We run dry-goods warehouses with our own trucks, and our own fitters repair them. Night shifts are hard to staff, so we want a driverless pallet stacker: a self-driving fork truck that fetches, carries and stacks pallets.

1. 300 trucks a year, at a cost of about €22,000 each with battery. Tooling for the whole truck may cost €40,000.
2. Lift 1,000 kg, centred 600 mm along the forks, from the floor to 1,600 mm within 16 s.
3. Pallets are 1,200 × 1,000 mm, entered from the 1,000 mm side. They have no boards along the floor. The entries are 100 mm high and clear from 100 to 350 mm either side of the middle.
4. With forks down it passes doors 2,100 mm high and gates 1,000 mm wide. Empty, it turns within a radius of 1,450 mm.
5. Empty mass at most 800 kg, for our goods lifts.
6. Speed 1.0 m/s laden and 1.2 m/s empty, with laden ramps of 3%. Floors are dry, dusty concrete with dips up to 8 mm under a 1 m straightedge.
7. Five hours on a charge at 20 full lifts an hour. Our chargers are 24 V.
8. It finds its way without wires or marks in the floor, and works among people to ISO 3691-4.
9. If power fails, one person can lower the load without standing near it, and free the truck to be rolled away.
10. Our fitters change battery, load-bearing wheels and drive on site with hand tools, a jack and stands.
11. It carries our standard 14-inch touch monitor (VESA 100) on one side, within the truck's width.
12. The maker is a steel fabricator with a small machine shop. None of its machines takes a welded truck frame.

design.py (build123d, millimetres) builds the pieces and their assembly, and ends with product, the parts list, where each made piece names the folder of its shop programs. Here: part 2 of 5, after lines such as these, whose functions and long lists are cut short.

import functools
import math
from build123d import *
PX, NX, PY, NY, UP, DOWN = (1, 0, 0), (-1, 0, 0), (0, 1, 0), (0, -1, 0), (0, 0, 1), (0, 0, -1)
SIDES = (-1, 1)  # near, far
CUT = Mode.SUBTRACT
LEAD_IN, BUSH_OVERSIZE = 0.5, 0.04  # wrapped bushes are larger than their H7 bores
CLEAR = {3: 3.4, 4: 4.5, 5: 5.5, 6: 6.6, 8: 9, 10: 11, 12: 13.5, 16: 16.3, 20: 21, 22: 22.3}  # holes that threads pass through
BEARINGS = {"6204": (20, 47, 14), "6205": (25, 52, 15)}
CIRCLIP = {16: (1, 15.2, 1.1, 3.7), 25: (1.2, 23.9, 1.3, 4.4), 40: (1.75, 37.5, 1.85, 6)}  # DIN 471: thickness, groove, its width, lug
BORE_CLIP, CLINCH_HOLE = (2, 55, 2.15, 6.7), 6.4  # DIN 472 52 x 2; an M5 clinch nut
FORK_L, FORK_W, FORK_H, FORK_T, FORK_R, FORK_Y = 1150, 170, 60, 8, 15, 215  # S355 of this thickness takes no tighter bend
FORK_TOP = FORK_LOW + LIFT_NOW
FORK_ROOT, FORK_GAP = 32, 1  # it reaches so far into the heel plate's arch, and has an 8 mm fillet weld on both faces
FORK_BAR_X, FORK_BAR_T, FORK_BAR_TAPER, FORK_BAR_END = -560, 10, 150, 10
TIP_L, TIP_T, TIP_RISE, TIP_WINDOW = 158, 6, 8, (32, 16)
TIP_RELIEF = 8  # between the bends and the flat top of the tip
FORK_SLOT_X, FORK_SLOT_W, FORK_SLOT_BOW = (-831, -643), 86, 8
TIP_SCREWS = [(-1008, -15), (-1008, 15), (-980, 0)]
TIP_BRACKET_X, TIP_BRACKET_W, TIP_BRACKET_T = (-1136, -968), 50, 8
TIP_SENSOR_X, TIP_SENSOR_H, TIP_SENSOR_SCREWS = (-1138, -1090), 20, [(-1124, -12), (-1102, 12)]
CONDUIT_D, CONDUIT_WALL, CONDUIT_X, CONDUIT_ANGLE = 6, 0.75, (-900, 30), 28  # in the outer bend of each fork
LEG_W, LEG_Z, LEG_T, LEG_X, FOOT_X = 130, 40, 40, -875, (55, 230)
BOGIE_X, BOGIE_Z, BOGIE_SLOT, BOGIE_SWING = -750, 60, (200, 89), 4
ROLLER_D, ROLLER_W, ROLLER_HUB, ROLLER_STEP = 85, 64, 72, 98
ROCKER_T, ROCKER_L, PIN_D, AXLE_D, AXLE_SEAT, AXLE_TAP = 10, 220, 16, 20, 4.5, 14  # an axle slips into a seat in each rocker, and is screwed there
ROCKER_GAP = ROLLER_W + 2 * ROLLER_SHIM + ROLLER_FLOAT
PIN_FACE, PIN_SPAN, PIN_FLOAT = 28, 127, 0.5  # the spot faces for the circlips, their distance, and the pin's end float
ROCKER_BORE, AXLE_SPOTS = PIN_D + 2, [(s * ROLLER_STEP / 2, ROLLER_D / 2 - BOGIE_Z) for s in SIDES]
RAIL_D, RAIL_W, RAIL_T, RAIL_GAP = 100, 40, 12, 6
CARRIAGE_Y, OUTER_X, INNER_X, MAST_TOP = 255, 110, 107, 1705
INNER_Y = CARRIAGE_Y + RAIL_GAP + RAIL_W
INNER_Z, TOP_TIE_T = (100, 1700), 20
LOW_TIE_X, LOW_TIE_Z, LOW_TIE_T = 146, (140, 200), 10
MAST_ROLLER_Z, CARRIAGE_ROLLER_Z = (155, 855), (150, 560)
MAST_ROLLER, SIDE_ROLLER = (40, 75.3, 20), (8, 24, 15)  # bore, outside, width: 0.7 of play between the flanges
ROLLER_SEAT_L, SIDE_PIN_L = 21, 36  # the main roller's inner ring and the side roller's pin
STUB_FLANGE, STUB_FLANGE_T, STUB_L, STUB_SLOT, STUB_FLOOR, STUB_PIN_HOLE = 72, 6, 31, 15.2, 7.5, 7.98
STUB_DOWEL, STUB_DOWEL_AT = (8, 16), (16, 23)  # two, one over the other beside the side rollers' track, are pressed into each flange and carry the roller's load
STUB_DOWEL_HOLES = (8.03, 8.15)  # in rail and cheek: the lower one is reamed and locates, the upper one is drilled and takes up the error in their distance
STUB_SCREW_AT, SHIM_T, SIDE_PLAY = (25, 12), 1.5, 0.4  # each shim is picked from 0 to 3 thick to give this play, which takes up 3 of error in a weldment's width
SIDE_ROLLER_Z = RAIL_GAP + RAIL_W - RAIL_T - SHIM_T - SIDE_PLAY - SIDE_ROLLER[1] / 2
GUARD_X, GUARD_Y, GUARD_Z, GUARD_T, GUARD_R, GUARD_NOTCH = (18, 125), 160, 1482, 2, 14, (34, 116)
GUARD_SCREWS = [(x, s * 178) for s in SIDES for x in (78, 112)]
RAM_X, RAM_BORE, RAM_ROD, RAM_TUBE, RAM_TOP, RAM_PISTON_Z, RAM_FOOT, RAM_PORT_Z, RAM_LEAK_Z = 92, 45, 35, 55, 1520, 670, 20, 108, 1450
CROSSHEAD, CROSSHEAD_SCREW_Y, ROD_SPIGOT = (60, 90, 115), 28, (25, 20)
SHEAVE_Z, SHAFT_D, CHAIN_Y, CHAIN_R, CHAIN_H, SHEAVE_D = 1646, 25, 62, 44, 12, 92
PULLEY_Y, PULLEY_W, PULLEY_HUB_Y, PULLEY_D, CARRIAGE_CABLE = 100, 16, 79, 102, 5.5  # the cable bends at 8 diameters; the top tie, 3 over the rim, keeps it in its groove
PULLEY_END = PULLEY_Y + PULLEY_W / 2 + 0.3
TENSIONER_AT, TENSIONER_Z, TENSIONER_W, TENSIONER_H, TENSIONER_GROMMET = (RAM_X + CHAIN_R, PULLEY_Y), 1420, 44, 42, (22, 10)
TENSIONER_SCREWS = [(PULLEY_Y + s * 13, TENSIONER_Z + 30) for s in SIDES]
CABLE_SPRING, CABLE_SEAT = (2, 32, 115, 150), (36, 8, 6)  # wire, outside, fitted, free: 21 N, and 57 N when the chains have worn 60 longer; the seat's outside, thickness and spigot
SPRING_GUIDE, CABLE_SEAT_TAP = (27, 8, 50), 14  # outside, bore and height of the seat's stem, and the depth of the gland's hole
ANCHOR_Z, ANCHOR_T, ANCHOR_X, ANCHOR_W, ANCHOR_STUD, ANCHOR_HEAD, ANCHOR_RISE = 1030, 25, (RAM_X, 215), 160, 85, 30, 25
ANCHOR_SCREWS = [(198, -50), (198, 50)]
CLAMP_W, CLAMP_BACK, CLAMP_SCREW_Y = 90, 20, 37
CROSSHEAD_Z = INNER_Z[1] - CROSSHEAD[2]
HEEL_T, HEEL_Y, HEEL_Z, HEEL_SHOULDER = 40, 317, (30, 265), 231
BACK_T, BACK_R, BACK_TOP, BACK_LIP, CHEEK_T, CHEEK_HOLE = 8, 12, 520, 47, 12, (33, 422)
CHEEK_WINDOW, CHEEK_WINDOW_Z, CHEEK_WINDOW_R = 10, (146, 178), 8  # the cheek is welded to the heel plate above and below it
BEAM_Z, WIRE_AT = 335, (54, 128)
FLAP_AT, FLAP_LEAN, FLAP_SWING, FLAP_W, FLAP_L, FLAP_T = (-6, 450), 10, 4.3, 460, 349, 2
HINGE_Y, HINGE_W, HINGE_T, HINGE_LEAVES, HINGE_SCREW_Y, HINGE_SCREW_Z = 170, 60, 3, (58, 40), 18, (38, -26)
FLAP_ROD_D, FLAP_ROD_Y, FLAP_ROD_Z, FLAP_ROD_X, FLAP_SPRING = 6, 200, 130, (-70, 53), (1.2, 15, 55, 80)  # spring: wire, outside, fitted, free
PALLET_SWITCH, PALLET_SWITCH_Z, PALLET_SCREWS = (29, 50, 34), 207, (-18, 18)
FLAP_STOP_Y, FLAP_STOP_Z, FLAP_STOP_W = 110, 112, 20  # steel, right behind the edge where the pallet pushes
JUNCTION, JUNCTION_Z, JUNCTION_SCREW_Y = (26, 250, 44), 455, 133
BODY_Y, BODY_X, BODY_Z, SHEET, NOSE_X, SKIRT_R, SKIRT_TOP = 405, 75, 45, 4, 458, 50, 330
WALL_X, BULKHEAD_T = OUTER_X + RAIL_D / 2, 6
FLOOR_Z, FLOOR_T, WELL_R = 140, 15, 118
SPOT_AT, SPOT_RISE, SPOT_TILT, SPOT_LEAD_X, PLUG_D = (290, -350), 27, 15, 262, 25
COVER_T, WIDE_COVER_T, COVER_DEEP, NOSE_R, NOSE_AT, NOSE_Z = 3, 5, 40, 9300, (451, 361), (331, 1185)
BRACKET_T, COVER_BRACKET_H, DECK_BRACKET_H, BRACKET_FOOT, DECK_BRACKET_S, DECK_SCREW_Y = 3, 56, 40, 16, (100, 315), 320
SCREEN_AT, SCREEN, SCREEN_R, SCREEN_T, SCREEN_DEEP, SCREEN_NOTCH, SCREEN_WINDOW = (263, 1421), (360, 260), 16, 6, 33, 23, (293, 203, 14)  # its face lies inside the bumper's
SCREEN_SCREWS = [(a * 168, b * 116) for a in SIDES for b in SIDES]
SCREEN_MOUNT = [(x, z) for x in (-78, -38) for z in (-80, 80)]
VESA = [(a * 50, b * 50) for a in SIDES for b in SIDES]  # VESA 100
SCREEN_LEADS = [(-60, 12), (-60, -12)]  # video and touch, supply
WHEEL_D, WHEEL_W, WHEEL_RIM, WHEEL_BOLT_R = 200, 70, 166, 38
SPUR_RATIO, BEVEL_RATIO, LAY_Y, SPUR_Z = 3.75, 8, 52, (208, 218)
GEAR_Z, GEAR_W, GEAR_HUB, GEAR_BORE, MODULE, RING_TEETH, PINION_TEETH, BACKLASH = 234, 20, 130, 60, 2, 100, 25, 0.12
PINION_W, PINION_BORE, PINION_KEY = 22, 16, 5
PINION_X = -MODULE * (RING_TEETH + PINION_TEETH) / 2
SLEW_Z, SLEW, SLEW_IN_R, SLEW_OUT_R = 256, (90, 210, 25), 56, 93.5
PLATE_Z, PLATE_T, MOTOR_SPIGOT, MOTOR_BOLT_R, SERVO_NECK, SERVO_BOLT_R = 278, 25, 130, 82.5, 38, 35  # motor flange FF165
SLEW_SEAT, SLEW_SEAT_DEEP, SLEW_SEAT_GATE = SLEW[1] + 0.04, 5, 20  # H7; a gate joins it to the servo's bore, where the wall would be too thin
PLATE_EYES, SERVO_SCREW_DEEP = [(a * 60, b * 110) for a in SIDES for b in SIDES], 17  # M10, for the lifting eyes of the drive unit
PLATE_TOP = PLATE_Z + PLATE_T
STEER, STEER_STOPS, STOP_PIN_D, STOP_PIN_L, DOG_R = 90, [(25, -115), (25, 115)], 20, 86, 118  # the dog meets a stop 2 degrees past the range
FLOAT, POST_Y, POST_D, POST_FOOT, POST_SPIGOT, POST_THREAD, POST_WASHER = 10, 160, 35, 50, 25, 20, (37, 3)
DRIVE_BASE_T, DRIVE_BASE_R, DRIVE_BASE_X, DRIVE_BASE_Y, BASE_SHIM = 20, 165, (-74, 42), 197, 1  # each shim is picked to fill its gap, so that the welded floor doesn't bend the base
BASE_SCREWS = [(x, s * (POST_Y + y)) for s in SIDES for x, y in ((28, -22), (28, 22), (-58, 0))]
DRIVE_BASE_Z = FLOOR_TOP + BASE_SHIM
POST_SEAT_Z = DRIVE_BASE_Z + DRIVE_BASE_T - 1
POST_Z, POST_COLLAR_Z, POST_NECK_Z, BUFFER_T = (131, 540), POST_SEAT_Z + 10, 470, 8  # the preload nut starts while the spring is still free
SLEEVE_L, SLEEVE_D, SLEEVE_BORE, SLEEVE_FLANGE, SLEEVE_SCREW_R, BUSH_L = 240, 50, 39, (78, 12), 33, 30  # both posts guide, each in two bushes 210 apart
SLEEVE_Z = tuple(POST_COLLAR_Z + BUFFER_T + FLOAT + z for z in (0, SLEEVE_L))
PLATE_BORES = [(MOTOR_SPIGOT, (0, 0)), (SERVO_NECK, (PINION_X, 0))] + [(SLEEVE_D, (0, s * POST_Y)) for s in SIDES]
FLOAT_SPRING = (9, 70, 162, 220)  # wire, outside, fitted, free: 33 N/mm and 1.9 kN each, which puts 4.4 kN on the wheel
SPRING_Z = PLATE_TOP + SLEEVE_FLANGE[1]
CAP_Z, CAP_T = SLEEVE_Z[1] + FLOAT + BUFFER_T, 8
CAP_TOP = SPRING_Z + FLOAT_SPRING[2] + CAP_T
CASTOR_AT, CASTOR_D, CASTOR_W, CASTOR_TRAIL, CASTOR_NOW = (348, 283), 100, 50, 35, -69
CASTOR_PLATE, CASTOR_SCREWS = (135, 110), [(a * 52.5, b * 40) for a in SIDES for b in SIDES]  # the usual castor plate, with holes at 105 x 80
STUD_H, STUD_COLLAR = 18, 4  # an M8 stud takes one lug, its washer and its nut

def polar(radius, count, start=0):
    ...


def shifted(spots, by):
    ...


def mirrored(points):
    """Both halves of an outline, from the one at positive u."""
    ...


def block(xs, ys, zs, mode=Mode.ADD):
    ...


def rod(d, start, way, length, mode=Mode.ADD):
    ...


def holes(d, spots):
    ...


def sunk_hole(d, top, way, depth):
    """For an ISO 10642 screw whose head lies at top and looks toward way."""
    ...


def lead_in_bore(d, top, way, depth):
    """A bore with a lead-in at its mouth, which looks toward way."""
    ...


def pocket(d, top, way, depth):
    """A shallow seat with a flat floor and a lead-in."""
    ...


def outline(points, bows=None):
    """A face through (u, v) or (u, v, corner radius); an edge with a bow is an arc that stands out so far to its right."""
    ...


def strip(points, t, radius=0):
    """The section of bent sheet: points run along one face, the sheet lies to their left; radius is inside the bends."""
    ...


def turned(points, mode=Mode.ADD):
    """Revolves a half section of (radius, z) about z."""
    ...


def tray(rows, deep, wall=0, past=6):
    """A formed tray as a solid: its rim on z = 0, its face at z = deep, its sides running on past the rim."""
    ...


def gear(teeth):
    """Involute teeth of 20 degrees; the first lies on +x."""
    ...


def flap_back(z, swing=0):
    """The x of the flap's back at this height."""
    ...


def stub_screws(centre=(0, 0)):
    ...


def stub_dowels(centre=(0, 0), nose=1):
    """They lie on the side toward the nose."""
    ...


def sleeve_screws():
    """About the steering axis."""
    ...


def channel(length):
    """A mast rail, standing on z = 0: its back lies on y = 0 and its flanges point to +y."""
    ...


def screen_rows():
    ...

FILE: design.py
def make_screen_housing():
    with BuildPart() as housing:
        with BuildSketch():
            RectangleRounded(*SCREEN, SCREEN_R)
            holes(CLEAR[4], SCREEN_SCREWS)
        extrude(amount=COVER_T)
        add(tray(screen_rows(), SCREEN_DEEP, past=-1))
        add(tray(screen_rows(), SCREEN_DEEP, COVER_T), mode=CUT)
        with BuildSketch(Plane.XY.offset(SCREEN_DEEP + 1)):
            RectangleRounded(*SCREEN_WINDOW)
        extrude(amount=-6, mode=CUT)
    return housing.part


def make_screen_plate():
    with BuildPart() as plate:
        with BuildSketch():
            RectangleRounded(*SCREEN, SCREEN_R)
            holes(4, SCREEN_SCREWS)
            holes(5, SCREEN_MOUNT)
            holes(16, SCREEN_LEADS)
        extrude(amount=SCREEN_T)
        for spot in VESA:
            sunk_hole(4, (*spot, 0), DOWN, SCREEN_T)
    return plate.part


# ---------------------------------------------------------------- load rollers


def rocker_horn():
    """The top of a rocker's horn, under its pivot: it meets the leg at the end of the swing."""
    a = math.radians(BOGIE_SWING)
    return (LEG_Z - BOGIE_Z - ROCKER_L / 2 * math.sin(a)) / math.cos(a)


def make_rocker_plate(seats=True):
    """Its face toward the rollers lies on z = 0."""
    drop, horn = ROLLER_D / 2 - BOGIE_Z, rocker_horn()
    with BuildPart() as plate:
        with BuildSketch():
            add(outline(mirrored([(ROLLER_STEP / 2 + 20, horn - 10), (ROCKER_L / 2, horn - 7), (ROCKER_L / 2, horn), (ROLLER_STEP / 2 + 36, horn, 6), (ROLLER_STEP / 2 + 14, drop + 17, 12), (14, 18, 14)])))
        extrude(amount=ROCKER_T)
        lead_in_bore(ROCKER_BORE, (0, 0, 0), DOWN, ROCKER_T)
        for spot in AXLE_SPOTS * seats:
            pocket(AXLE_D, (*spot, 0), DOWN, AXLE_SEAT)
            sunk_hole(6, (*spot, ROCKER_T), UP, ROCKER_T)
    return plate.part


def make_roller_axle():
    """The 6204 bearings and the rockers slide onto its g6 seat; its end faces space the rockers."""
    end, r = ROCKER_GAP / 2 + AXLE_SEAT, AXLE_D / 2 - 0.01
    half = [(r, end - LEAD_IN), (r - LEAD_IN, end), (3, end), (3, end - AXLE_TAP), (0, end - AXLE_TAP - 1.8)]
    with BuildPart() as axle:
        turned([(u, -v) for u, v in reversed(half)] + half)
    return axle.part


def grooved_shaft(d, ends, grooves):
    """A shaft along z with chamfered ends and DIN 471 grooves, each given by the z at which it starts."""
    _, floor, slot, _ = CIRCLIP[round(d)]
    r, (a, b) = d / 2, ends
    points = [p for z in grooves for p in ((r, z), (floor / 2, z), (floor / 2, z + slot), (r, z + slot))]
    turned([(0, a), (r - 0.6, a), (r, a + 0.6), *points, (r, b - 0.6), (r - 0.6, b), (0, b)])


def make_rocker_pin():
    clip, (t, _, slot, _) = (PIN_SPAN + PIN_FLOAT) / 2, CIRCLIP[PIN_D]
    with BuildPart() as pin:
        grooved_shaft(PIN_D - 0.05, (-clip - 4, clip + 4), (-clip - t, clip + t - slot))
    return pin.part


# ---------------------------------------------------------------- inner mast


def inner_rail(side):
    with BuildPart() as rail:
        channel(INNER_Z[1] - INNER_Z[0])
        for z in MAST_ROLLER_Z:
            centre = (side * (INNER_X - OUTER_X), z - INNER_Z[0])
            for d, (u, v) in zip(STUB_DOWEL_HOLES, stub_dowels(centre, -side)):
                lead_in_bore(d, (u, 0, v), NY, RAIL_T)
            for u, v in stub_screws(centre):
                rod(6, (u, 0, v), PY, RAIL_T, CUT)
    return rail.part


def make_near_inner_rail():
    return inner_rail(-1)


def make_far_inner_rail():
    return inner_rail(1)


def make_top_tie():
    with BuildPart() as tie:
        with BuildSketch():
            with Locations((INNER_X, 0)):
                Rectangle(RAIL_D, 2 * INNER_Y)
            holes(CLEAR[10], [(RAM_X, s * CROSSHEAD_SCREW_Y) for s in SIDES])
        extrude(amount=TOP_TIE_T)
        for spot in GUARD_SCREWS:
            rod(6, (*spot, 0), UP, TOP_TIE_T, CUT)
    return tie.part


def make_low_tie():
    with BuildPart() as tie:
        block((0, LOW_TIE_T), (RAIL_W - INNER_Y, INNER_Y - RAIL_W), LOW_TIE_Z)
    return tie.part


def make_roller_stub():
    """Dowelled and screwed on over its shim. A main roller slides onto its g6 seat and shuts in the pin of the side roller, which turns in the slot."""
    r, flange = MAST_ROLLER[0] / 2 - 0.01, STUB_FLANGE / 2
    groove, (_, floor, slot, _) = STUB_FLANGE_T + ROLLER_SEAT_L, CIRCLIP[MAST_ROLLER[0]]
    with BuildPart() as stub:
        turned([(0, 0), (flange, 0), (flange, STUB_FLANGE_T), (r, STUB_FLANGE_T), (r, groove), (floor / 2, groove),
                (floor / 2, groove + slot), (r, groove + slot), (r, STUB_L - 0.5), (r - 0.5, STUB_L), (0, STUB_L)])
        block((-STUB_SLOT / 2, STUB_SLOT / 2), (-flange, flange), (STUB_FLOOR, STUB_L), CUT)
        rod(STUB_PIN_HOLE, (-flange, 0, SIDE_ROLLER_Z), PX, STUB_FLANGE, CUT)
        for spot in stub_screws():
            sunk_hole(6, (*spot, STUB_FLANGE_T), UP, STUB_FLANGE_T)
        for spot in stub_dowels():
            rod(STUB_PIN_HOLE, (*spot, 0), UP, STUB_FLANGE_T, CUT)
    return stub.part


def make_stub_shim():
    with BuildPart() as shim:
        with BuildSketch():
            Circle(STUB_FLANGE / 2)
            holes(STUB_DOWEL[0] + 1, stub_dowels())
            holes(CLEAR[6], stub_screws())
        extrude(amount=SHIM_T)
    return shim.part


def make_crosshead():
    x, y, h = CROSSHEAD
    with BuildPart() as head:
        block((-x / 2, x / 2), (-y / 2, y / 2), (0, h))
        lead_in_bore(SHAFT_D, (0, y / 2, SHEAVE_Z - CROSSHEAD_Z), PY, y)
        lead_in_bore(ROD_SPIGOT[0], (0, 0, 0), DOWN, ROD_SPIGOT[1] + 2)
        for z in (ROD_SPIGOT[1] / 2 + 1, SHEAVE_Z - CROSSHEAD_Z):  # set screws
            rod(8, (-x / 2, 0, z), PX, x / 2, CUT)
        for s in SIDES:
            rod(10, (0, s * CROSSHEAD_SCREW_Y, h), DOWN, 24, CUT)
    return head.part


def make_sheave_shaft():
    seat, slot = CHAIN_Y + BEARINGS["6205"][2], CIRCLIP[SHAFT_D][2]
    with BuildPart() as shaft:
        grooved_shaft(SHAFT_D - 0.02, (-seat - 5, PULLEY_END + 5), (-seat - slot, seat, PULLEY_END))
    return shaft.part


def make_sheave():
    """Two 6205 bearings lie in its N7 bore, between a lip and a DIN 472 circlip; z = 0 is the chain's middle."""
    _, bore, w = BEARINGS["6205"]
    r, tread, rim, a, b = bore / 2 - 0.01, CHAIN_R - CHAIN_H / 2, SHEAVE_D / 2, -w - 1.5, w + 6
    with BuildPart() as sheave:
        turned([(r - 3, a), (rim - 0.5, a), (rim, a + 0.5), (rim, -10), (tread, -10), (tread, 10), (rim, 10), (rim, b - 0.5), (rim - 0.5, b), (r + 0.5, b), (r, b - 0.5),
                (r, w + BORE_CLIP[2]), (BORE_CLIP[1] / 2, w + BORE_CLIP[2]), (BORE_CLIP[1] / 2, w), (r, w), (r, -w), (r - 3, -w)])
    return sheave.part


def make_cable_pulley():
    r, rim, w, hub = SHAFT_D / 2 + 0.1, PULLEY_D / 2, PULLEY_W / 2, PULLEY_HUB_Y - PULLEY_Y
    floor, groove = CHAIN_R - CARRIAGE_CABLE / 2, CARRIAGE_CABLE / 2 + 0.5
    with BuildPart() as pulley:
        turned([(r, hub), (18, hub), (18, -w), (rim, -w), (rim, -groove), (floor, -groove), (floor, groove), (rim, groove), (rim, w), (r, w)])
    return pulley.part


def make_tensioner_bracket():
    """The carriage's cable runs down through it and through the spring under it."""
    x, y = TENSIONER_AT
    with BuildPart() as piece:
        extrude(Plane.XZ.offset(-y) * strip([(x - TENSIONER_W / 2, TENSIONER_Z), (WALL_X, TENSIONER_Z), (WALL_X, TENSIONER_Z + TENSIONER_H)], BRACKET_T, BRACKET_T), amount=TENSIONER_W / 2, both=True)
        rod(TENSIONER_GROMMET[0], (x, y, TENSIONER_Z), UP, BRACKET_T, CUT)
        for spot in TENSIONER_SCREWS:
            rod(CLEAR[5], (WALL_X, *spot), NX, BRACKET_T, CUT)
    return piece.part


def make_cable_spring():
    return spring(CABLE_SPRING)


def make_cable_seat():
    """The spring stands on z = 0, and the stem keeps it from buckling; a gland in the M16 x 1.5 bore grips the cable."""
    (d, t, spigot), r = CABLE_SEAT, CABLE_SPRING[1] / 2 - CABLE_SPRING[0] - 0.1
    stem, bore, top = SPRING_GUIDE[0] / 2, SPRING_GUIDE[1] / 2, SPRING_GUIDE[2]
    with BuildPart() as seat:
        turned([(bore, -t), (d / 2, -t), (d / 2, 0), (r, 0), (r, spigot - 1), (stem, spigot), (stem, top - 4), (stem - 1.5, top), (bore, top)])
        rod(16, (0, 0, -t), UP, CABLE_SEAT_TAP, CUT)
    return seat.part


def guard_plan(inset):
    return [(GUARD_X[1], GUARD_Y - inset), (GUARD_X[0] + inset, GUARD_Y - inset), (GUARD_X[0] + inset, inset - GUARD_Y), (GUARD_X[1], inset - GUARD_Y)]


def make_sheave_guard():
    top, root = INNER_Z[1], GUARD_SCREWS[0][0] - 13
    with BuildPart() as guard:
        extrude(Plane.XY.offset(GUARD_Z) * strip(guard_plan(0), GUARD_T, GUARD_R), amount=top - GUARD_Z, dir=UP)
        block((root - 3, GUARD_X[1]), (-BODY_Y, BODY_Y), (top - 7, top), CUT)
        for s in SIDES:  # a flange on each side, under the top tie
            line = [(s * (GUARD_Y + 30), top), (s * (GUARD_Y - GUARD_T), top), (s * (GUARD_Y - GUARD_T), top - 8)]
            extrude(Plane.YZ.offset(root) * strip(line[::s], GUARD_T, GUARD_T), amount=GUARD_X[1] - root, dir=PX)
        for spot in GUARD_SCREWS:
            rod(CLEAR[6], (*spot, top), DOWN, GUARD_T, CUT)
    return guard.part


def make_guard_floor():
    a, b, c, d = guard_plan(GUARD_T)
    x, y = GUARD_NOTCH
    with BuildPart() as floor:
        extrude(outline([a, (*b, GUARD_R), (*c, GUARD_R), d, (d[0], -y), (x, -y, 4), (x, y, 4), (a[0], y)]), amount=GUARD_T)
    return floor.part


def make_guard_lid():
    _, b, c, _ = guard_plan(GUARD_T)
    x = INNER_X - RAIL_D / 2
    with BuildPart() as lid:
        extrude(outline([(x, b[1]), (*b, GUARD_R), (*c, GUARD_R), (x, c[1])]), amount=GUARD_T)
    return lid.part


def make_anchor_block():
    """Takes the fixed ends of the chains, and steadies the cylinder."""
    (x0, x1), y, r = ANCHOR_X, ANCHOR_W / 2, RAM_TUBE / 2
    with BuildPart() as piece:
        with BuildSketch():
            add(outline([(x0, -y, 5), (x1, -y, 5), (x1, y, 5), (x0, y, 5)]))
            holes(2 * r, [(RAM_X, 0)])
            holes(CLEAR[12], [(RAM_X + CHAIN_R, s * CHAIN_Y) for s in SIDES])
            holes(10, ANCHOR_SCREWS)
        extrude(amount=ANCHOR_T)
        for s in SIDES:
            rod(6, (x0, s * CLAMP_SCREW_Y, ANCHOR_T / 2), PX, 16, CUT)
    return piece.part


def make_cylinder_clamp():
    with BuildPart() as clamp:
        with BuildSketch():
            Circle(RAM_TUBE / 2 + 11)
            Rectangle(CLAMP_BACK, CLAMP_W, align=(Align.MAX, Align.CENTER))
            Circle(RAM_TUBE / 2, mode=CUT)
            with Locations((-1, 0)):
                Rectangle(CLAMP_W, 2 * CLAMP_W, align=(Align.MIN, Align.CENTER), mode=CUT)
            with Locations(*[(-CLAMP_BACK, s * CLAMP_W / 2) for s in SIDES]):
                Rectangle(CLAMP_W, 2 * (CLAMP_W / 2 - CLAMP_SCREW_Y + 6), align=(Align.MAX, Align.CENTER), mode=CUT)
        extrude(amount=ANCHOR_T)
        for s in SIDES:
            rod(CLEAR[6], (0, s * CLAMP_SCREW_Y, ANCHOR_T / 2), NX, CLAMP_BACK, CUT)
    return clamp.part


# ---------------------------------------------------------------- carriage


def make_fork():
    """A pressed channel that wraps over its leg; its top runs on flat over the tip. z = 0 is its top."""
    (a, b), w, half, seam = FORK_SLOT_X, FORK_SLOT_W / 2, FORK_W / 2, TIP_L - FORK_L
    neck = half - FORK_T - FORK_R
    tongue = [(seam, neck), (seam - TIP_RELIEF, neck), (seam - TIP_RELIEF, half), (-FORK_L, half, 2 * TIP_T)]
    with BuildPart() as fork:
        extrude(Plane.YZ.offset(seam) * strip([(half, -FORK_H), (half, 0), (-half, 0), (-half, -FORK_H)], FORK_T, FORK_R), amount=FORK_ROOT - seam, dir=PX)
        extrude(outline(tongue + [(x, -y, *r) for x, y, *r in reversed(tongue)]), amount=FORK_T, dir=DOWN)
        extrude(outline([(a, -w, 4), (b, -w, 4), (b, w, 4), (a, w, 4)], [FORK_SLOT_BOW, 0, FORK_SLOT_BOW, 0]), amount=FORK_T, dir=DOWN, mode=CUT)
        for spot in TIP_SCREWS:
            sunk_hole(5, (*spot, 0), UP, FORK_T)
    return fork.part


def make_fork_bar():
    """Welded inside each flange of a fork, from the root to the middle."""
    top = -FORK_T - FORK_R
    with BuildPart() as bar:
        extrude(outline([(FORK_BAR_X, -FORK_H), (FORK_ROOT, -FORK_H), (FORK_ROOT, top), (FORK_BAR_X + FORK_BAR_TAPER, top), (FORK_BAR_X, FORK_BAR_END - FORK_H)]), amount=FORK_BAR_T)
    return bar.part


def make_cable_conduit():
    """Keeps the tip sensor's cable out of the gap between fork and leg."""
    with BuildPart() as tube:
        with BuildSketch(Plane.YZ.offset(CONDUIT_X[0])):
            Circle(CONDUIT_D / 2)
            Circle(CONDUIT_D / 2 - CONDUIT_WALL, mode=CUT)
        extrude(amount=CONDUIT_X[1] - CONDUIT_X[0])
    return tube.part


def make_fork_tip():
    """A bent strip under the fork's top, in line with its flanges; its lower edge rises round the bends, which rounds the corner."""
    half, seam, bend = FORK_W / 2, TIP_L - FORK_L, 2 * TIP_T
    slope = Face.make_surface_from_curves(*(Edge.make_helix(4 * TIP_RISE, TIP_RISE, r) for r in (TIP_T - 1, bend + 1)))
    corner = Pos(bend - FORK_L, half - bend, -FORK_H) * Rot(0, 0, 90) * Solid.extrude(slope, (0, 0, -2 * TIP_RISE))
    with BuildPart() as tip:
        extrude(Plane.XY.offset(-FORK_H) * strip([(seam, half), (-FORK_L, half), (-FORK_L, -half), (seam, -half)], TIP_T, TIP_T), amount=FORK_H - FORK_T, dir=UP)
        block((-FORK_L, TIP_T - FORK_L), (bend - half, half - bend), (-FORK_H, TIP_RISE - FORK_H), CUT)
        add([corner, corner.mirror(Plane.XZ)], mode=CUT)
        with BuildSketch(Plane.YZ.offset(-FORK_L)):
            with Locations((0, -FORK_T - TIP_BRACKET_T - TIP_SENSOR_H / 2)):
                RectangleRounded(*TIP_WINDOW, 4)  # the tip sensor looks through
        extrude(amount=TIP_T, mode=CUT)
    return tip.part


def make_tip_bracket():
    with BuildPart() as plate:
        with BuildSketch():
            with Locations((sum(TIP_BRACKET_X) / 2, 0)):
                RectangleRounded(TIP_BRACKET_X[1] - TIP_BRACKET_X[0], TIP_BRACKET_W, 4)
            holes(5, TIP_SCREWS)
            holes(4, TIP_SENSOR_SCREWS)
        extrude(amount=TIP_BRACKET_T)
    return plate.part


def make_heel_plate():
    (low, top), r = HEEL_Z, FORK_R + FORK_T
    a, b = (FORK_Y + s * (FORK_W / 2 + FORK_GAP) for s in SIDES)
    with BuildPart() as heel:
        with BuildSketch():
            add(outline(mirrored([(a, low), (a, FORK_TOP, r), (b, FORK_TOP, r), (b, low), (HEEL_Y, low), (HEEL_Y, HEEL_SHOULDER), (CARRIAGE_Y, top)])))
            holes(12, [(s * FLAP_ROD_Y, FLAP_ROD_Z + 1) for s in SIDES])
            holes(8, [(s * FLAP_ROD_Y, PALLET_SWITCH_Z) for s in SIDES])
        extrude(amount=HEEL_T)
        for s in SIDES:
            for u in PALLET_SCREWS:
                rod(4, (s * FLAP_ROD_Y + u, PALLET_SWITCH_Z, 0), UP, 10, CUT)
    return heel.part


def make_flap_stop():
    """Its slanted end takes the flap, and so the pallet's push, 2.6 short of the switches."""
    low, high = (FLAP_STOP_Z + s * FLAP_STOP_W / 2 for s in SIDES)
    with BuildPart() as stop:
        extrude(Plane.XZ * outline([(0, low), (0, high), *[(flap_back(z, FLAP_SWING), z) for z in (high, low)]]), amount=FLAP_STOP_W / 2, both=True)
    return stop.part


def make_back_plate():
    with BuildPart() as plate:
        extrude(Plane.XZ * strip([(BACK_LIP, BACK_TOP), (0, BACK_TOP), (0, HEEL_Z[1])], BACK_T, BACK_R), amount=CARRIAGE_Y, both=True)
        for ys in ((-CHAIN_Y - 14, -CHAIN_Y + 14), (CHAIN_Y - 14, PULLEY_Y + 12)):  # the chains and the cable pass
            block((BACK_LIP - 9, BACK_LIP), ys, (BACK_TOP - BACK_T, BACK_TOP), CUT)
        for s in SIDES:
            for u in (-HINGE_SCREW_Y, HINGE_SCREW_Y):
                rod(5, (0, s * HINGE_Y + u, FLAP_AT[1] + HINGE_SCREW_Z[0]), PX, BACK_T, CUT)
            rod(4, (0, s * JUNCTION_SCREW_Y, JUNCTION_Z), PX, BACK_T, CUT)
    return plate.part


def make_carriage_cheek():
    """It runs down the heel plate as far as the fork's top, and lies under the whole of each stub's flange."""
    back, top, under = INNER_X + STUB_FLANGE / 2, CARRIAGE_ROLLER_Z[1] + 40, BACK_TOP - BACK_T
    (a, b), x = CHEEK_WINDOW_Z, HEEL_T + CHEEK_WINDOW
    window = [(HEEL_T, b), (x, b, CHEEK_WINDOW_R), (x, a, CHEEK_WINDOW_R), (HEEL_T, a)]
    with BuildPart() as cheek:
        with BuildSketch():
            add(outline([(BACK_T, HEEL_Z[1]), (HEEL_T, HEEL_Z[1]), *window, (HEEL_T, FORK_TOP), (back, FORK_TOP, 15), (back, top, 15), (WALL_X - RAIL_D + 2, top, 15),
                         (WALL_X - RAIL_D + 2, BACK_TOP), (BACK_LIP, BACK_TOP), (BACK_LIP, under), (BACK_T, under, BACK_R)]))
            holes(6, [spot for z in CARRIAGE_ROLLER_Z for spot in stub_screws((INNER_X, z))])
            holes(10, [CHEEK_HOLE])
        extrude(amount=CHEEK_T)
        for z in CARRIAGE_ROLLER_Z:
            for d, spot in zip(STUB_DOWEL_HOLES, stub_dowels((INNER_X, z))):
                lead_in_bore(d, (*spot, CHEEK_T), UP, CHEEK_T)
    return cheek.part


def make_anchor_beam():
    y, x, ear = CARRIAGE_Y - CHEEK_T, HEEL_T - 2, RAM_X - CHAIN_R + 15
    lug = lambda a, b: [(x, a, 4), (ear, a, 6), (ear, b, 6), (x, b, 4)]
    with BuildPart() as beam:
        with BuildSketch():
            add(outline([(BACK_T, -y), (x, -y), *lug(-CHAIN_Y - 18, -CHAIN_Y + 14), *lug(CHAIN_Y - 14, WIRE_AT[1] + 14), (x, y), (BACK_T, y)]))
            holes(CLEAR[12], [(RAM_X - CHAIN_R, s * CHAIN_Y) for s in SIDES])
        extrude(amount=ANCHOR_T)
        rod(5, (*WIRE_AT, 0), UP, 14, CUT)
    return beam.part

def make_pallet_flap():
    """Drawn hanging straight down from its hinge line, the y axis."""
    drop = (FLAP_AT[1] - FLAP_ROD_Z) / math.cos(math.radians(FLAP_LEAN)) + (HINGE_T + FLAP_T / 2) * math.tan(math.radians(FLAP_LEAN))
    with BuildPart() as flap:
        with BuildSketch(Plane.YZ.offset(-HINGE_T)):
            add(outline(mirrored([(FLAP_W / 2, -FLAP_L, 10), (FLAP_W / 2, -8, 5)])))
            holes(6.6, [(s * FLAP_ROD_Y, -drop) for s in SIDES])
            holes(CLEAR[4], [(s * HINGE_Y + u * HINGE_SCREW_Y, HINGE_SCREW_Z[1]) for s in SIDES for u in SIDES])
        extrude(amount=-FLAP_T)
    return flap.part


def make_flap_rod():
    """Along z; z = 0 is the fork face. The lock nut on its M6 end sets the flap's lean, and bears only the spring's 17 N."""
    (a, b), r = FLAP_ROD_X, FLAP_ROD_D / 2
    with BuildPart() as piece:
        turned([(0, a), (r - 0.5, a), (r, a + 0.5), (r, b - 0.5), (r - 0.5, b), (0, b)])
    return piece.part


def spring(sizes):
    wire, outside, fitted, _ = sizes
    with BuildPart() as coil:
        turned([(outside / 2 - wire, 0), (outside / 2, 0), (outside / 2, fitted), (outside / 2 - wire, fitted)])
    return coil.part


def make_flap_spring():
    return spring(FLAP_SPRING)


# ---------------------------------------------------------------- float and steering


def make_float_spring():
    return spring(FLOAT_SPRING)


def make_drive_base():
    """A horseshoe round the wheel's well, about the steering axis. Both posts' seats are cut in one set-up, and the whole drive is built on it at the bench."""
    (back, front), y = DRIVE_BASE_X, math.sqrt(DRIVE_BASE_R**2 - DRIVE_BASE_X[0] ** 2)
    arm = [(0, WELL_R), (front, WELL_R, 5), (front, DRIVE_BASE_Y, 10), (back, DRIVE_BASE_Y, 15), (back, y, 10)]
    with BuildPart() as base:
        with BuildSketch():
            add(outline(arm + [(u, -v, *r) for u, v, *r in reversed(arm)], [0, 0, 0, 0, DRIVE_BASE_R + back, 0, 0, 0, 0, -WELL_R]))
            holes(10, BASE_SCREWS)
        extrude(amount=DRIVE_BASE_T)
        for s in SIDES:
            seat = (0, s * POST_Y, POST_SEAT_Z - DRIVE_BASE_Z)
            rod(POST_FOOT + 2, seat, UP, DRIVE_BASE_T, CUT)
            lead_in_bore(POST_SPIGOT, seat, UP, DRIVE_BASE_T)
    return base.part


def make_float_post():
    """M20 at both ends; z is the height above the floor."""
    (a, b), m, r, foot, spigot, step = POST_Z, POST_THREAD / 2, POST_D / 2 - 0.04, POST_FOOT / 2, POST_SPIGOT / 2 - 0.02, DRIVE_BASE_Z + 5
    with BuildPart() as post:
        turned([(0, a), (m - 1.6, a), (m, a + 1.6), (m, step), (spigot - 0.5, step), (spigot, step + 0.5), (spigot, POST_SEAT_Z), (foot - 1.5, POST_SEAT_Z), (foot, POST_SEAT_Z + 1.5),
                (foot, POST_COLLAR_Z), (r, POST_COLLAR_Z), (r, POST_NECK_Z - 3), (r - 1, POST_NECK_Z), (m, POST_NECK_Z), (m, b - 1.6), (m - 1.6, b), (0, b)])
    return post.part


def make_guide_sleeve():
    """It slips into the float plate, and six screws draw its flange down; a bush is pressed up to a shoulder in each end."""
    (a, b), seat, r, bore, waist, flange = SLEEVE_Z, SLEEVE_D / 2 - 0.02, SLEEVE_D / 2 - 0.3, SLEEVE_BORE / 2, POST_D / 2 + 0.5, SLEEVE_FLANGE[0] / 2
    with BuildPart() as sleeve:
        turned([(bore, a + LEAD_IN), (bore + LEAD_IN, a), (r - 0.7, a), (r, a + 0.7), (r, PLATE_Z - 2), (seat, PLATE_Z), (seat, PLATE_TOP), (flange, PLATE_TOP), (flange, SPRING_Z), (r, SPRING_Z), (r, b - 0.7), (r - 0.7, b),
                (bore + LEAD_IN, b), (bore, b - LEAD_IN), (bore, b - BUSH_L), (waist, b - BUSH_L), (waist, a + BUSH_L), (bore, a + BUSH_L)])
        for spot in polar(SLEEVE_SCREW_R, 6):
            rod(6, (*spot, PLATE_TOP), UP, SLEEVE_FLANGE[1], CUT)
    return sleeve.part


def make_spring_cap():
    r, bore, flange, seat = SLEEVE_D / 2 - 0.3, POST_D / 2 + 0.1, FLOAT_SPRING[1] / 2, CAP_TOP - CAP_T
    with BuildPart() as cap:
        turned([(bore + 0.5, CAP_Z), (r - 0.7, CAP_Z), (r, CAP_Z + 0.7), (r, seat), (flange, seat), (flange, CAP_TOP), (CLEAR[20] / 2, CAP_TOP), (CLEAR[20] / 2, seat - 3), (bore, seat - 3), (bore, CAP_Z + 0.5)])
    return cap.part


def make_float_buffer():
    with BuildPart() as ring:
        with BuildSketch():
            Circle(SLEEVE_D / 2 - 0.5)
            Circle(POST_D / 2 + 0.25, mode=CUT)
        extrude(amount=BUFFER_T)
    return ring.part


def make_steering_stop():
    """Pressed into the float plate up to its head; z = 0 is the plate's top."""
    r, seat, head, grip = STOP_PIN_D / 2 - 0.2, STOP_PIN_D / 2 + 0.02, STOP_PIN_D / 2 + 2, PLATE_T - SLEW_SEAT_DEEP
    with BuildPart() as stop:
        turned([(0, -STOP_PIN_L), (r - 1, -STOP_PIN_L), (r, 1 - STOP_PIN_L), (r, -grip - 2), (seat, -grip), (seat, 0), (head, 0), (head, 3.5), (head - 0.5, 4), (0, 4)])
    return stop.part


def make_float_plate(seat=True):
    """About the steering axis. The slewing ring's seat, the motor's bore and the servo's are cut in one set-up."""
    front, ear, back = SLEW[1] / 2 + 3, POST_Y + SLEEVE_FLANGE[0] / 2, PINION_X - 36
    with BuildPart() as plate:
        with BuildSketch():
            add(outline([(back, -42, 12), (-42, -ear, 25), (42, -ear, 25), (front, -55, 60), (front, 55, 60), (42, ear, 25), (-42, ear, 25), (back, 42, 12)]))
            holes(CLEAR[8], polar(SLEW_OUT_R, 8, 22.5))
            holes(10, polar(MOTOR_BOLT_R, 4, 45) + PLATE_EYES)
            holes(CLEAR[6], sleeve_screws())
        extrude(amount=PLATE_T)
        for d, spot in PLATE_BORES + [(STOP_PIN_D, spot) for spot in STEER_STOPS]:
            lead_in_bore(d, (*spot, PLATE_T), UP, PLATE_T)
        if seat:
            pocket(SLEW_SEAT, (0, 0, 0), DOWN, SLEW_SEAT_DEEP)
            block((PINION_X, 0), (-SLEW_SEAT_GATE / 2, SLEW_SEAT_GATE / 2), (0, SLEW_SEAT_DEEP), CUT)
        for spot in shifted(polar(SERVO_BOLT_R, 4, 45), (PINION_X, 0)):
            rod(5, (*spot, PLATE_T), DOWN, SERVO_SCREW_DEEP, CUT)
    return plate.part


def make_steering_ring():
    hub, pilot, bore = SLEW_Z - GEAR_Z, SLEW[0] / 2 - 0.02, GEAR_BORE / 2
    with BuildPart() as ring:
        extrude(gear(RING_TEETH), amount=GEAR_W, dir=UP)
        turned([(0, GEAR_W), (GEAR_HUB / 2, GEAR_W), (GEAR_HUB / 2, hub), (pilot, hub), (pilot, hub + 4.5), (pilot - 0.5, hub + 5), (0, hub + 5)])
        turned([(0, 0), (bore + 1, 0), (bore, 1), (bore, hub + 4), (bore + 1, hub + 5), (0, hub + 5)], CUT)
        for spot in polar(SLEW_IN_R, 8):
            rod(CLEAR[8], (*spot, 0), UP, hub, CUT)
    return ring.part


def make_steering_pinion():
    with BuildPart() as pinion:
        extrude(gear(PINION_TEETH), amount=PINION_W, dir=UP)
        rod(PINION_BORE, (0, 0, 0), UP, PINION_W, CUT)
        block((0, PINION_BORE / 2 + 2.3), (-PINION_KEY / 2, PINION_KEY / 2), (0, PINION_W), CUT)  # DIN 6885 keyway
    return pinion.part


# ---------------------------------------------------------------- standard parts

SCREWS = {  # standard, thread, length
    "Castor screw": ("ISO4017", 10, 20), "Tip screw": ("ISO10642", 5, 16), "Monitor screw": ("ISO10642", 4, 12), "Stub screw": ("ISO10642", 6, 16),
    "Wheel screw": ("ISO4762", 10, 25), "Ring screw": ("ISO4762", 8, 50), "Slewing screw": ("ISO4762", 8, 40), "Motor screw": ("ISO4762", 10, 30), "Servo screw": ("ISO4762", 5, 20),
    "Pinion screw": ("ISO4762", 5, 12), "Crosshead screw": ("ISO4762", 10, 35), "Anchor screw": ("ISO4762", 10, 45), "Clamp screw": ("ISO4762", 6, 30), "Pump screw": ("ISO4762", 8, 16), "Pack screw": ("ISO4762", 5, 16),
    "Tip sensor screw": ("ISO4762", 4, 25), "Pallet switch screw": ("ISO4762", 4, 30), "Power unit screw": ("ISO4762", 5, 10), "Control unit screw": ("ISO4762", 4, 10),
    "Encoder screw": ("ISO4762", 5, 12), "Junction screw": ("ISO4762", 4, 10), "Battery screw": ("ISO4762", 6, 12), "Battery clamp screw": ("ISO4762", 6, 10), "Plate screw": ("ISO4762", 4, 12),
    "Lidar screw": ("ISO4762", 5, 12), "Camera screw": ("ISO4762", 4, 10), "Corner sensor screw": ("ISO4762", 4, 10), "Screen mount screw": ("ISO4762", 5, 10), "Trim screw": ("ISO4762", 5, 10),
    "Scanner screw": ("ISO4762", 5, 12), "Scanner foot screw": ("ISO4762", 6, 16), "Battery foot screw": ("ISO4762", 8, 20), "Tensioner screw": ("ISO4762", 5, 8),
    "Base screw": ("ISO4762", 10, 35), "Sleeve screw": ("ISO4762", 6, 35), "Axle screw": ("ISO10642", 6, 16), "Isolator screw": ("ISO7380", 4, 8),
    "Tab screw": ("ISO7380", 4, 8), "Hinge screw": ("ISO7380", 5, 10), "Guard screw": ("ISO7380", 6, 12), "Flap screw": ("ISO7380", 4, 10), "Cover screw": ("ISO7380", 5, 12), "Deck screw": ("ISO7380", 5, 12), "Housing screw": ("ISO7380", 4, 8),
    "Lamp screw": ("ISO7380", 3, 8), "Skirt screw": ("ISO7380", 6, 12), "Charge socket screw": ("ISO7380", 4, 8), "Board screw": ("ISO7380", 3, 6), "Set screw": ("ISO4026", 8, 16),
}
NUTS = {  # name as bought, thread, across flats, height
    "Post nut": ("ISO4032 M20", 20, 30, 18), "Preload nut": ("ISO4032 M20", 20, 30, 18), "Lock nut": ("ISO4035 M20", 20, 30, 10), "Anchor nut": ("ISO4032 M12", 12, 18, 10.8),
    "Flap nut": ("ISO10511 M4", 4, 7, 3.2), "Rod nut": ("ISO10511 M6", 6, 10, 5.2), "Spot lamp nut": ("ISO10511 M8", 8, 13, 6.8), "Mount nut": ("ISO10511 M8", 8, 13, 6.8),
    "Panel nut": ("ISO4035 M16x1", 16, 24, 8), "Limit switch nut": ("ISO4035 M12x1", 12, 18, 6),
}
LOCK_NUT_H = {4: 5, 6: 7, 8: 9.2}
HEX_HEAD = (16, 6.4)  # of an M10 bolt: across flats, height
CAP_HEAD, BUTTON_HEAD, KEY_SIZE = {4: 7, 5: 8.5, 6: 10, 8: 13, 10: 16}, {3: 5.7, 4: 7.6, 5: 9.5, 6: 10.5}, {3: 2, 4: 3, 5: 4, 6: 5, 8: 6, 10: 8}


def hexagon(across_flats, z, height, mode=Mode.ADD):
    with BuildSketch(Plane.XY.offset(z)) as flats:
        RegularPolygon(across_flats / 2, 6, major_radius=False)
    extrude(flats.sketch, amount=height, mode=mode)


@functools.cache
def make_screw(standard, d, length):
    r, lead = d / 2, min(0.6, 0.12 * d)
    head, top, key = {
        "ISO4762": ([(r, 0), (CAP_HEAD.get(d, d) / 2, 0), (CAP_HEAD.get(d, d) / 2, 0.9 * d), (CAP_HEAD.get(d, d) / 2 - 0.1 * d, d)], d, KEY_SIZE[d]),
        "ISO7380": ([(r, 0), (BUTTON_HEAD.get(d, d) / 2, 0), (BUTTON_HEAD.get(d, d) / 2, 0.08 * d), (0.72 * d, 0.36 * d), (0.42 * d, 0.55 * d)], 0.55 * d, 0.62 * d),
        "ISO10642": ([(r, -0.62 * d), (1.12 * d, 0)], 0, 0.62 * d),
        "ISO4026": ([(r, 0)], 0, r),
        "ISO4017": ([(r, 0)], 0, None),
    }[standard]
    with BuildPart() as screw:
        turned([(0, -length), (r - lead, -length), (r, lead - length), *head, (0, top)])
        if key:
            hexagon(key, top, -0.42 * d, CUT)
        else:
            hexagon(HEX_HEAD[0], 0, HEX_HEAD[1])
    return screw.part


def screw(name):
    return make_screw(*SCREWS[name])


@functools.cache
def nut(name):
    standard, d, flats, height = NUTS[name]
    with BuildPart() as piece:
        hexagon(flats, 0, height)
        turned([(d / 2, 0), (flats / 2, 0), (0.6 * flats, 0.06 * flats), (0.6 * flats, height - 0.06 * flats), (flats / 2, height), (d / 2, height)], Mode.INTERSECT)
        if standard.startswith("ISO10511"):  # the collar round its nylon ring
            turned([(d / 2, height), (0.47 * flats, height), (0.4 * flats, LOCK_NUT_H[d]), (d / 2, LOCK_NUT_H[d])])
    return piece.part


@functools.cache
def make_ring(bore, outside, width):
    """A washer, shim, bush or bearing ring, standing on z = 0."""
    with BuildPart() as ring:
        rod(outside, (0, 0, 0), UP, width)
        rod(bore, (0, 0, 0), UP, width, CUT)
    return ring.part


def inner_ring(sizes):
    bore, outside, width = sizes
    return make_ring(bore, bore + 0.32 * (outside - bore), width)


def outer_ring(sizes):
    bore, outside, width = sizes
    return make_ring(bore + 0.32 * (outside - bore) + 0.2, outside, width)


@functools.cache
def make_circlip(d):
    t, floor, _, lug = CIRCLIP[d]
    with BuildPart() as clip:
        with BuildSketch():
            with Locations((0, 0.14 * lug)):
                Circle(floor / 2 + 0.55 * lug)
            with Locations((0, -floor / 2)):
                Rectangle(2.8 * lug, 2 * lug)
            Circle(floor / 2 + lug, mode=Mode.INTERSECT)
            Circle(floor / 2, mode=CUT)
            Rectangle(lug, d, align=(Align.CENTER, Align.MAX), mode=CUT)
            holes(0.42 * lug, [(s * 0.95 * lug, -floor / 2 - 0.35 * lug) for s in SIDES])
        extrude(amount=t)
    return clip.part


def make_bore_circlip():
    t, floor, _, lug = BORE_CLIP
    with BuildPart() as clip:
        with BuildSketch():
            Circle(floor / 2)
            with Locations((0, -0.7)):
                Circle(floor / 2 - 4, mode=CUT)
            with Locations(*[(s * 7, lug - floor / 2 - 1.8) for s in SIDES]):
                Circle(3)
                Circle(1.25, mode=CUT)
            Rectangle(7.6, floor, align=(Align.CENTER, Align.MAX), mode=CUT)
        extrude(amount=t)
    return clip.part


def make_dowel(d, length):
    with BuildPart() as pin:
        turned([(0, 0), (0.4 * d, 0), (d / 2, 0.1 * d), (d / 2, length - 0.1 * d), (0.4 * d, length), (0, length)])
    return pin.part


def keyway(sizes, d, z, mode=Mode.ADD):
    """A DIN 6885 key, or its seat, on the +x side of a shaft of this diameter."""
    w, length, sunk = sizes
    with BuildSketch(Plane.YZ.offset(d / 2 - sunk)) as seat:
        with Locations((0, z)):
            SlotOverall(length, w, rotation=90)
    extrude(seat.sketch, amount=w, mode=mode)


MOTOR_KEY, MOTOR_KEY_Z, MOTOR_SHAFT, SERVO_KEY, SERVO_KEY_Z = (6, 28, 3.5), -24, 19, (PINION_KEY, 18, 3), -57  # width, length, depth in the shaft


def make_key(sizes, d, z):
    with BuildPart() as key:
        keyway(sizes, d, z)
    return key.part


def make_standoff(d, flats, length):
    with BuildPart() as post:
        hexagon(flats, 0, length)
        rod(d, (0, 0, 0), DOWN, 5)
        rod(d, (0, 0, length), DOWN, 0.7 * length, CUT)
    return post.part


def make_clinch_nut():
    with BuildPart() as piece:
        turned([(2.5, -0.9), (CLINCH_HOLE / 2, -0.9), (CLINCH_HOLE / 2, 0), (4.35, 0), (4.35, 2), (2.5, 2)])
    return piece.part


def make_insert():
    with BuildPart() as piece:
        turned([(2.5, -8), (3, -8), (3, 0), (2.5, 0)])
    return piece.part


def make_grommet(hole, bore, wall):
    r, lip = hole / 2, min(0.035 * hole, 0.75)
    with BuildPart() as piece:
        turned([(bore / 2, -2), (r, -2), (r + lip, -0.5), (r + lip, 0), (r, 0), (r, wall), (r + 2, wall), (r + 2, wall + 2), (bore / 2, wall + 2)])
    return piece.part


def make_cable_gland():
    with BuildPart() as gland:
        turned([(0, -8), (8, -8), (8, 0), (7.6, 0), (7.6, 5.5), (10.6, 5.5), (10.6, 19), (10, 20), (7.6, 25), (0, 25)])
        hexagon(19, 0, 3.5)
        rod(10, (0, 0, -8), UP, 33, CUT)
    return gland.part


def make_hole_plug():
    r = PLUG_D / 2
    with BuildPart() as plug:
        turned([(0, 0), (r - 1.3, 0), (r - 1.3, -8), (r - 0.6, -8), (r + 0.4, -SHEET - 0.1), (r - 0.1, -SHEET - 0.1), (r - 0.1, 0), (r + 1.5, 0), (r + 1, 1.2), (0, 1.2)])
        for xs, ys in (((-r - 1, r + 1), (-3, 3)), ((-3, 3), (-r - 1, r + 1))):  # slits leave four sprung legs
            block(xs, ys, (-8, 0), CUT)
    return plug.part


# ---------------------------------------------------------------- wheels and drive units as bought


def tyre(d, rim, width):
    with BuildPart() as piece:
        turned([(rim / 2, -width / 2), (d / 2, -width / 2, 3), (d / 2, width / 2, 3), (rim / 2, width / 2)])
    return piece.part


def make_roller_hub():
    _, seat, w = BEARINGS["6204"]
    r = seat / 2 - 0.01  # N7
    half = [(r - 3, ROLLER_W / 2 - w), (r, ROLLER_W / 2 - w), (r, ROLLER_W / 2 - LEAD_IN), (r + LEAD_IN, ROLLER_W / 2), (ROLLER_HUB / 2, ROLLER_W / 2)]
    with BuildPart() as hub:
        turned(half + [(u, -v) for u, v in reversed(half)])
    return hub.part


CASTOR_PLATE_Z, CASTOR_HUB, CASTOR_AXLE = FLOOR_Z - 10, 86, 15


def make_castor_plate():
    with BuildPart() as plate:
        with BuildSketch(Plane.XY.offset(CASTOR_PLATE_Z)):
            RectangleRounded(*CASTOR_PLATE, 10)
            holes(CLEAR[10], CASTOR_SCREWS)
        extrude(amount=FLOOR_Z - CASTOR_PLATE_Z)
        turned([(0, CASTOR_PLATE_Z), (16, CASTOR_PLATE_Z), (16, 112), (28, 112), (28, 106), (0, 106)])  # kingpin and lower race
    return plate.part


def make_castor_fork():
    y, z = CASTOR_W / 2 + 1, CASTOR_D / 2
    with BuildPart() as fork:
        for s in SIDES:
            extrude(Plane.XZ.offset(-s * y) * outline([(-30, 124), (-30, 100), (CASTOR_TRAIL - 10, z - 16, 12), (CASTOR_TRAIL + 20, z - 16, 16), (30, 124)]), amount=6, dir=(0, s, 0))
        rod(86, (0, 0, 112.1), UP, 11.9)
        rod(70, (0, 0, 124), UP, CASTOR_PLATE_Z - 124.05)
        rod(32.1, (0, 0, 112), UP, 20, CUT)
        rod(57, (0, 0, 104), UP, 8.1, CUT)
        rod(CASTOR_AXLE, (CASTOR_TRAIL, -y - 9, z), PY, 2 * y + 18)
    return fork.part


def make_castor_hub():
    w = CASTOR_W / 2
    half = [(CASTOR_AXLE / 2 + 0.05, w + 0.8), (16, w + 0.8), (16, w), (CASTOR_HUB / 2, w)]
    with BuildPart() as hub:
        turned(half + [(u, -v) for u, v in reversed(half)])
    return hub.part


def make_wheel_centre():
    """z is the axle, pointing at the gearbox."""
    r, w = WHEEL_RIM / 2, WHEEL_W / 2
    with BuildPart() as wheel:
        turned([(25, -7), (r - 12, -7, 4), (r - 9, -w), (r, -w), (r, w), (r - 9, w), (r - 12, 5, 4), (25, 5)])
        for spot in polar(WHEEL_BOLT_R, 5):
            rod(CLEAR[10], (*spot, -7), UP, 12, CUT)
    return wheel.part


def make_gearbox_output():
    with BuildPart() as hub:
        turned([(0, -6), (24.5, -6), (24.98, -5.5), (24.98, 5), (50, 5), (50, 19), (17.5, 19), (17.5, 62), (40, 62), (40, 58), (54, 59.5), (54, 69), (17.5, 69), (17.5, 76), (0, 76)])  # flange, shaft and crown wheel
        for spot in polar(WHEEL_BOLT_R, 5):
            rod(10, (*spot, 5), UP, 14, CUT)
    return hub.part


def make_gearbox_housing():
    """About the steering axis; z is the height above the floor."""
    axle, head, y = WHEEL_D / 2, WHEEL_D + 4, WHEEL_W / 2 + 4
    with BuildPart() as case:
        with BuildSketch(Plane.XZ.offset(-y)):
            with Locations((0, axle)):
                Circle(62)
            add(outline([(-44, axle), (44, axle), (40, GEAR_Z - 4), (-40, GEAR_Z - 4)]))
        extrude(amount=-41)
        fillet(case.edges().group_by(Axis.Y)[-1], 6)
        rod(70, (0, 21, axle), PY, y - 21)
        rod(150, (0, 0, head), UP, GEAR_Z - head)
        rod(94, (0, LAY_Y, head), UP, GEAR_Z - head - 3)
        rod(GEAR_BORE - 0.04, (0, 0, GEAR_Z), UP, 41)
        block((-DOG_R, -60), (-11, 11), (head + 8, GEAR_Z - 4))  # the dog that meets the steering stops
        rod(35.1, (0, 20, axle), PY, 56.1, CUT)
        rod(110, (0, 44, axle), PY, 25.1, CUT)
        rod(34.1, (0, 0, SPUR_Z[0] - 0.1), UP, 80, CUT)
        rod(17.1, (0, LAY_Y, axle + 50), UP, SPUR_Z[0] - axle - 50, CUT)
        rod(84, (0, LAY_Y, SPUR_Z[0] - 0.1), UP, SPUR_Z[1] - SPUR_Z[0] + 0.2, CUT)
        for spot in polar(SLEW_IN_R, 8):
            rod(8, (*spot, GEAR_Z), DOWN, 14, CUT)
    return case.part


def make_gearbox_input():
    top, pinion = PLATE_TOP - 4, LAY_Y / (1 + SPUR_RATIO) - 0.1
    with BuildPart() as shaft:
        turned([(0, SPUR_Z[0]), (pinion, SPUR_Z[0]), (pinion, SPUR_Z[1] + 2), (17, SPUR_Z[1] + 2), (17, top), (0, top)])
        rod(MOTOR_SHAFT + 0.02, (0, 0, top), DOWN, 38, CUT)
        block((0, MOTOR_SHAFT / 2 + 2.8), (-3, 3), (top - 38, top), CUT)
    return shaft.part


def make_gearbox_lay_shaft():
    """A spur wheel above, a bevel pinion below."""
    axle, spur = WHEEL_D / 2, LAY_Y * SPUR_RATIO / (1 + SPUR_RATIO) - 0.1
    with BuildPart() as shaft:
        turned([(0, axle + 40), (5.6, axle + 40), (7.2, axle + 55), (8.5, axle + 55), (8.5, SPUR_Z[0]), (spur, SPUR_Z[0]), (spur, SPUR_Z[1]), (0, SPUR_Z[1])])
    return shaft.part


SLEW_SINK = 8.6


def make_slewing_inner_ring():
    bore, _, w = SLEW
    with BuildPart() as ring:
        turned([(bore / 2, 0), (72, 0), (72, 8), (77, 14), (72, 20), (72, w), (bore / 2, w)])
        with Locations((0, 0, w)):
            with PolarLocations(SLEW_IN_R, 8):
                CounterBoreHole(CLEAR[8] / 2, 7, SLEW_SINK)
    return ring.part


def make_slewing_outer_ring():
    _, outside, w = SLEW
    with BuildPart() as ring:
        turned([(72.1, 2), (outside / 2, 2), (outside / 2, w + 2), (72.1, w + 2), (72.1, 20), (77.1, 14), (72.1, 8)])
        for spot in polar(SLEW_OUT_R, 8, 22.5):
            rod(8, (*spot, 2), UP, w, CUT)
    return ring.part


MOTOR_H, BRAKE_H, MOTOR_BOX_Z = 205, 43, (150, 188)
MOTOR_STUDS = [(x, -82, MOTOR_BOX_Z[1] + STUD_H) for x in (-28, 0, 28)]
RELEASE_X, RELEASE_Z, RELEASE_ARM, RELEASE_H, RELEASE_SWING = 52.5, 20, (3, 16), 66, 10  # the brake's hand release: its arms' inner faces and pivot, their section and height
ENCODER_PLUGS = [(x, 39, 14) for x in (-9, 9)]  # for the drive, and for the safety controller


def make_traction_stator():
    with BuildPart() as stator:
        with BuildSketch():
            RectangleRounded(145, 145, 14)
            holes(CLEAR[10], polar(MOTOR_BOLT_R, 4, 45))
        extrude(amount=12)
        fins = [p for z in range(40, 170, 20) for p in ((63, z), (67.5, z), (67.5, z + 10), (63, z + 10))]
        turned([(0, -3.5), (MOTOR_SPIGOT / 2 - 0.02, -3.5), (MOTOR_SPIGOT / 2 - 0.02, 12), (63, 12), *fins, (63, MOTOR_H - 4), (59, MOTOR_H), (0, MOTOR_H)])
        block((-42, 42), (-95, -45), MOTOR_BOX_Z)
        for spot in MOTOR_STUDS:
            rod(8, spot, DOWN, STUD_H)
        rod(25.1, (0, 0, -4), UP, MOTOR_H + 4, CUT)
        rod(70.8, (0, 0, 44.9), UP, 125.2, CUT)
    return stator.part


def make_traction_rotor():
    with BuildPart() as rotor:
        turned([(0, -40), (MOTOR_SHAFT / 2 - 0.6, -40), (MOTOR_SHAFT / 2, -39), (MOTOR_SHAFT / 2, -4), (12.5, -4), (12.5, 45), (35, 45), (35, 170), (12.5, 170), (12.5, MOTOR_H), (7, MOTOR_H), (7, MOTOR_H + BRAKE_H + 16), (0, MOTOR_H + BRAKE_H + 16)])
        keyway(MOTOR_KEY, MOTOR_SHAFT, MOTOR_KEY_Z, CUT)
    return rotor.part
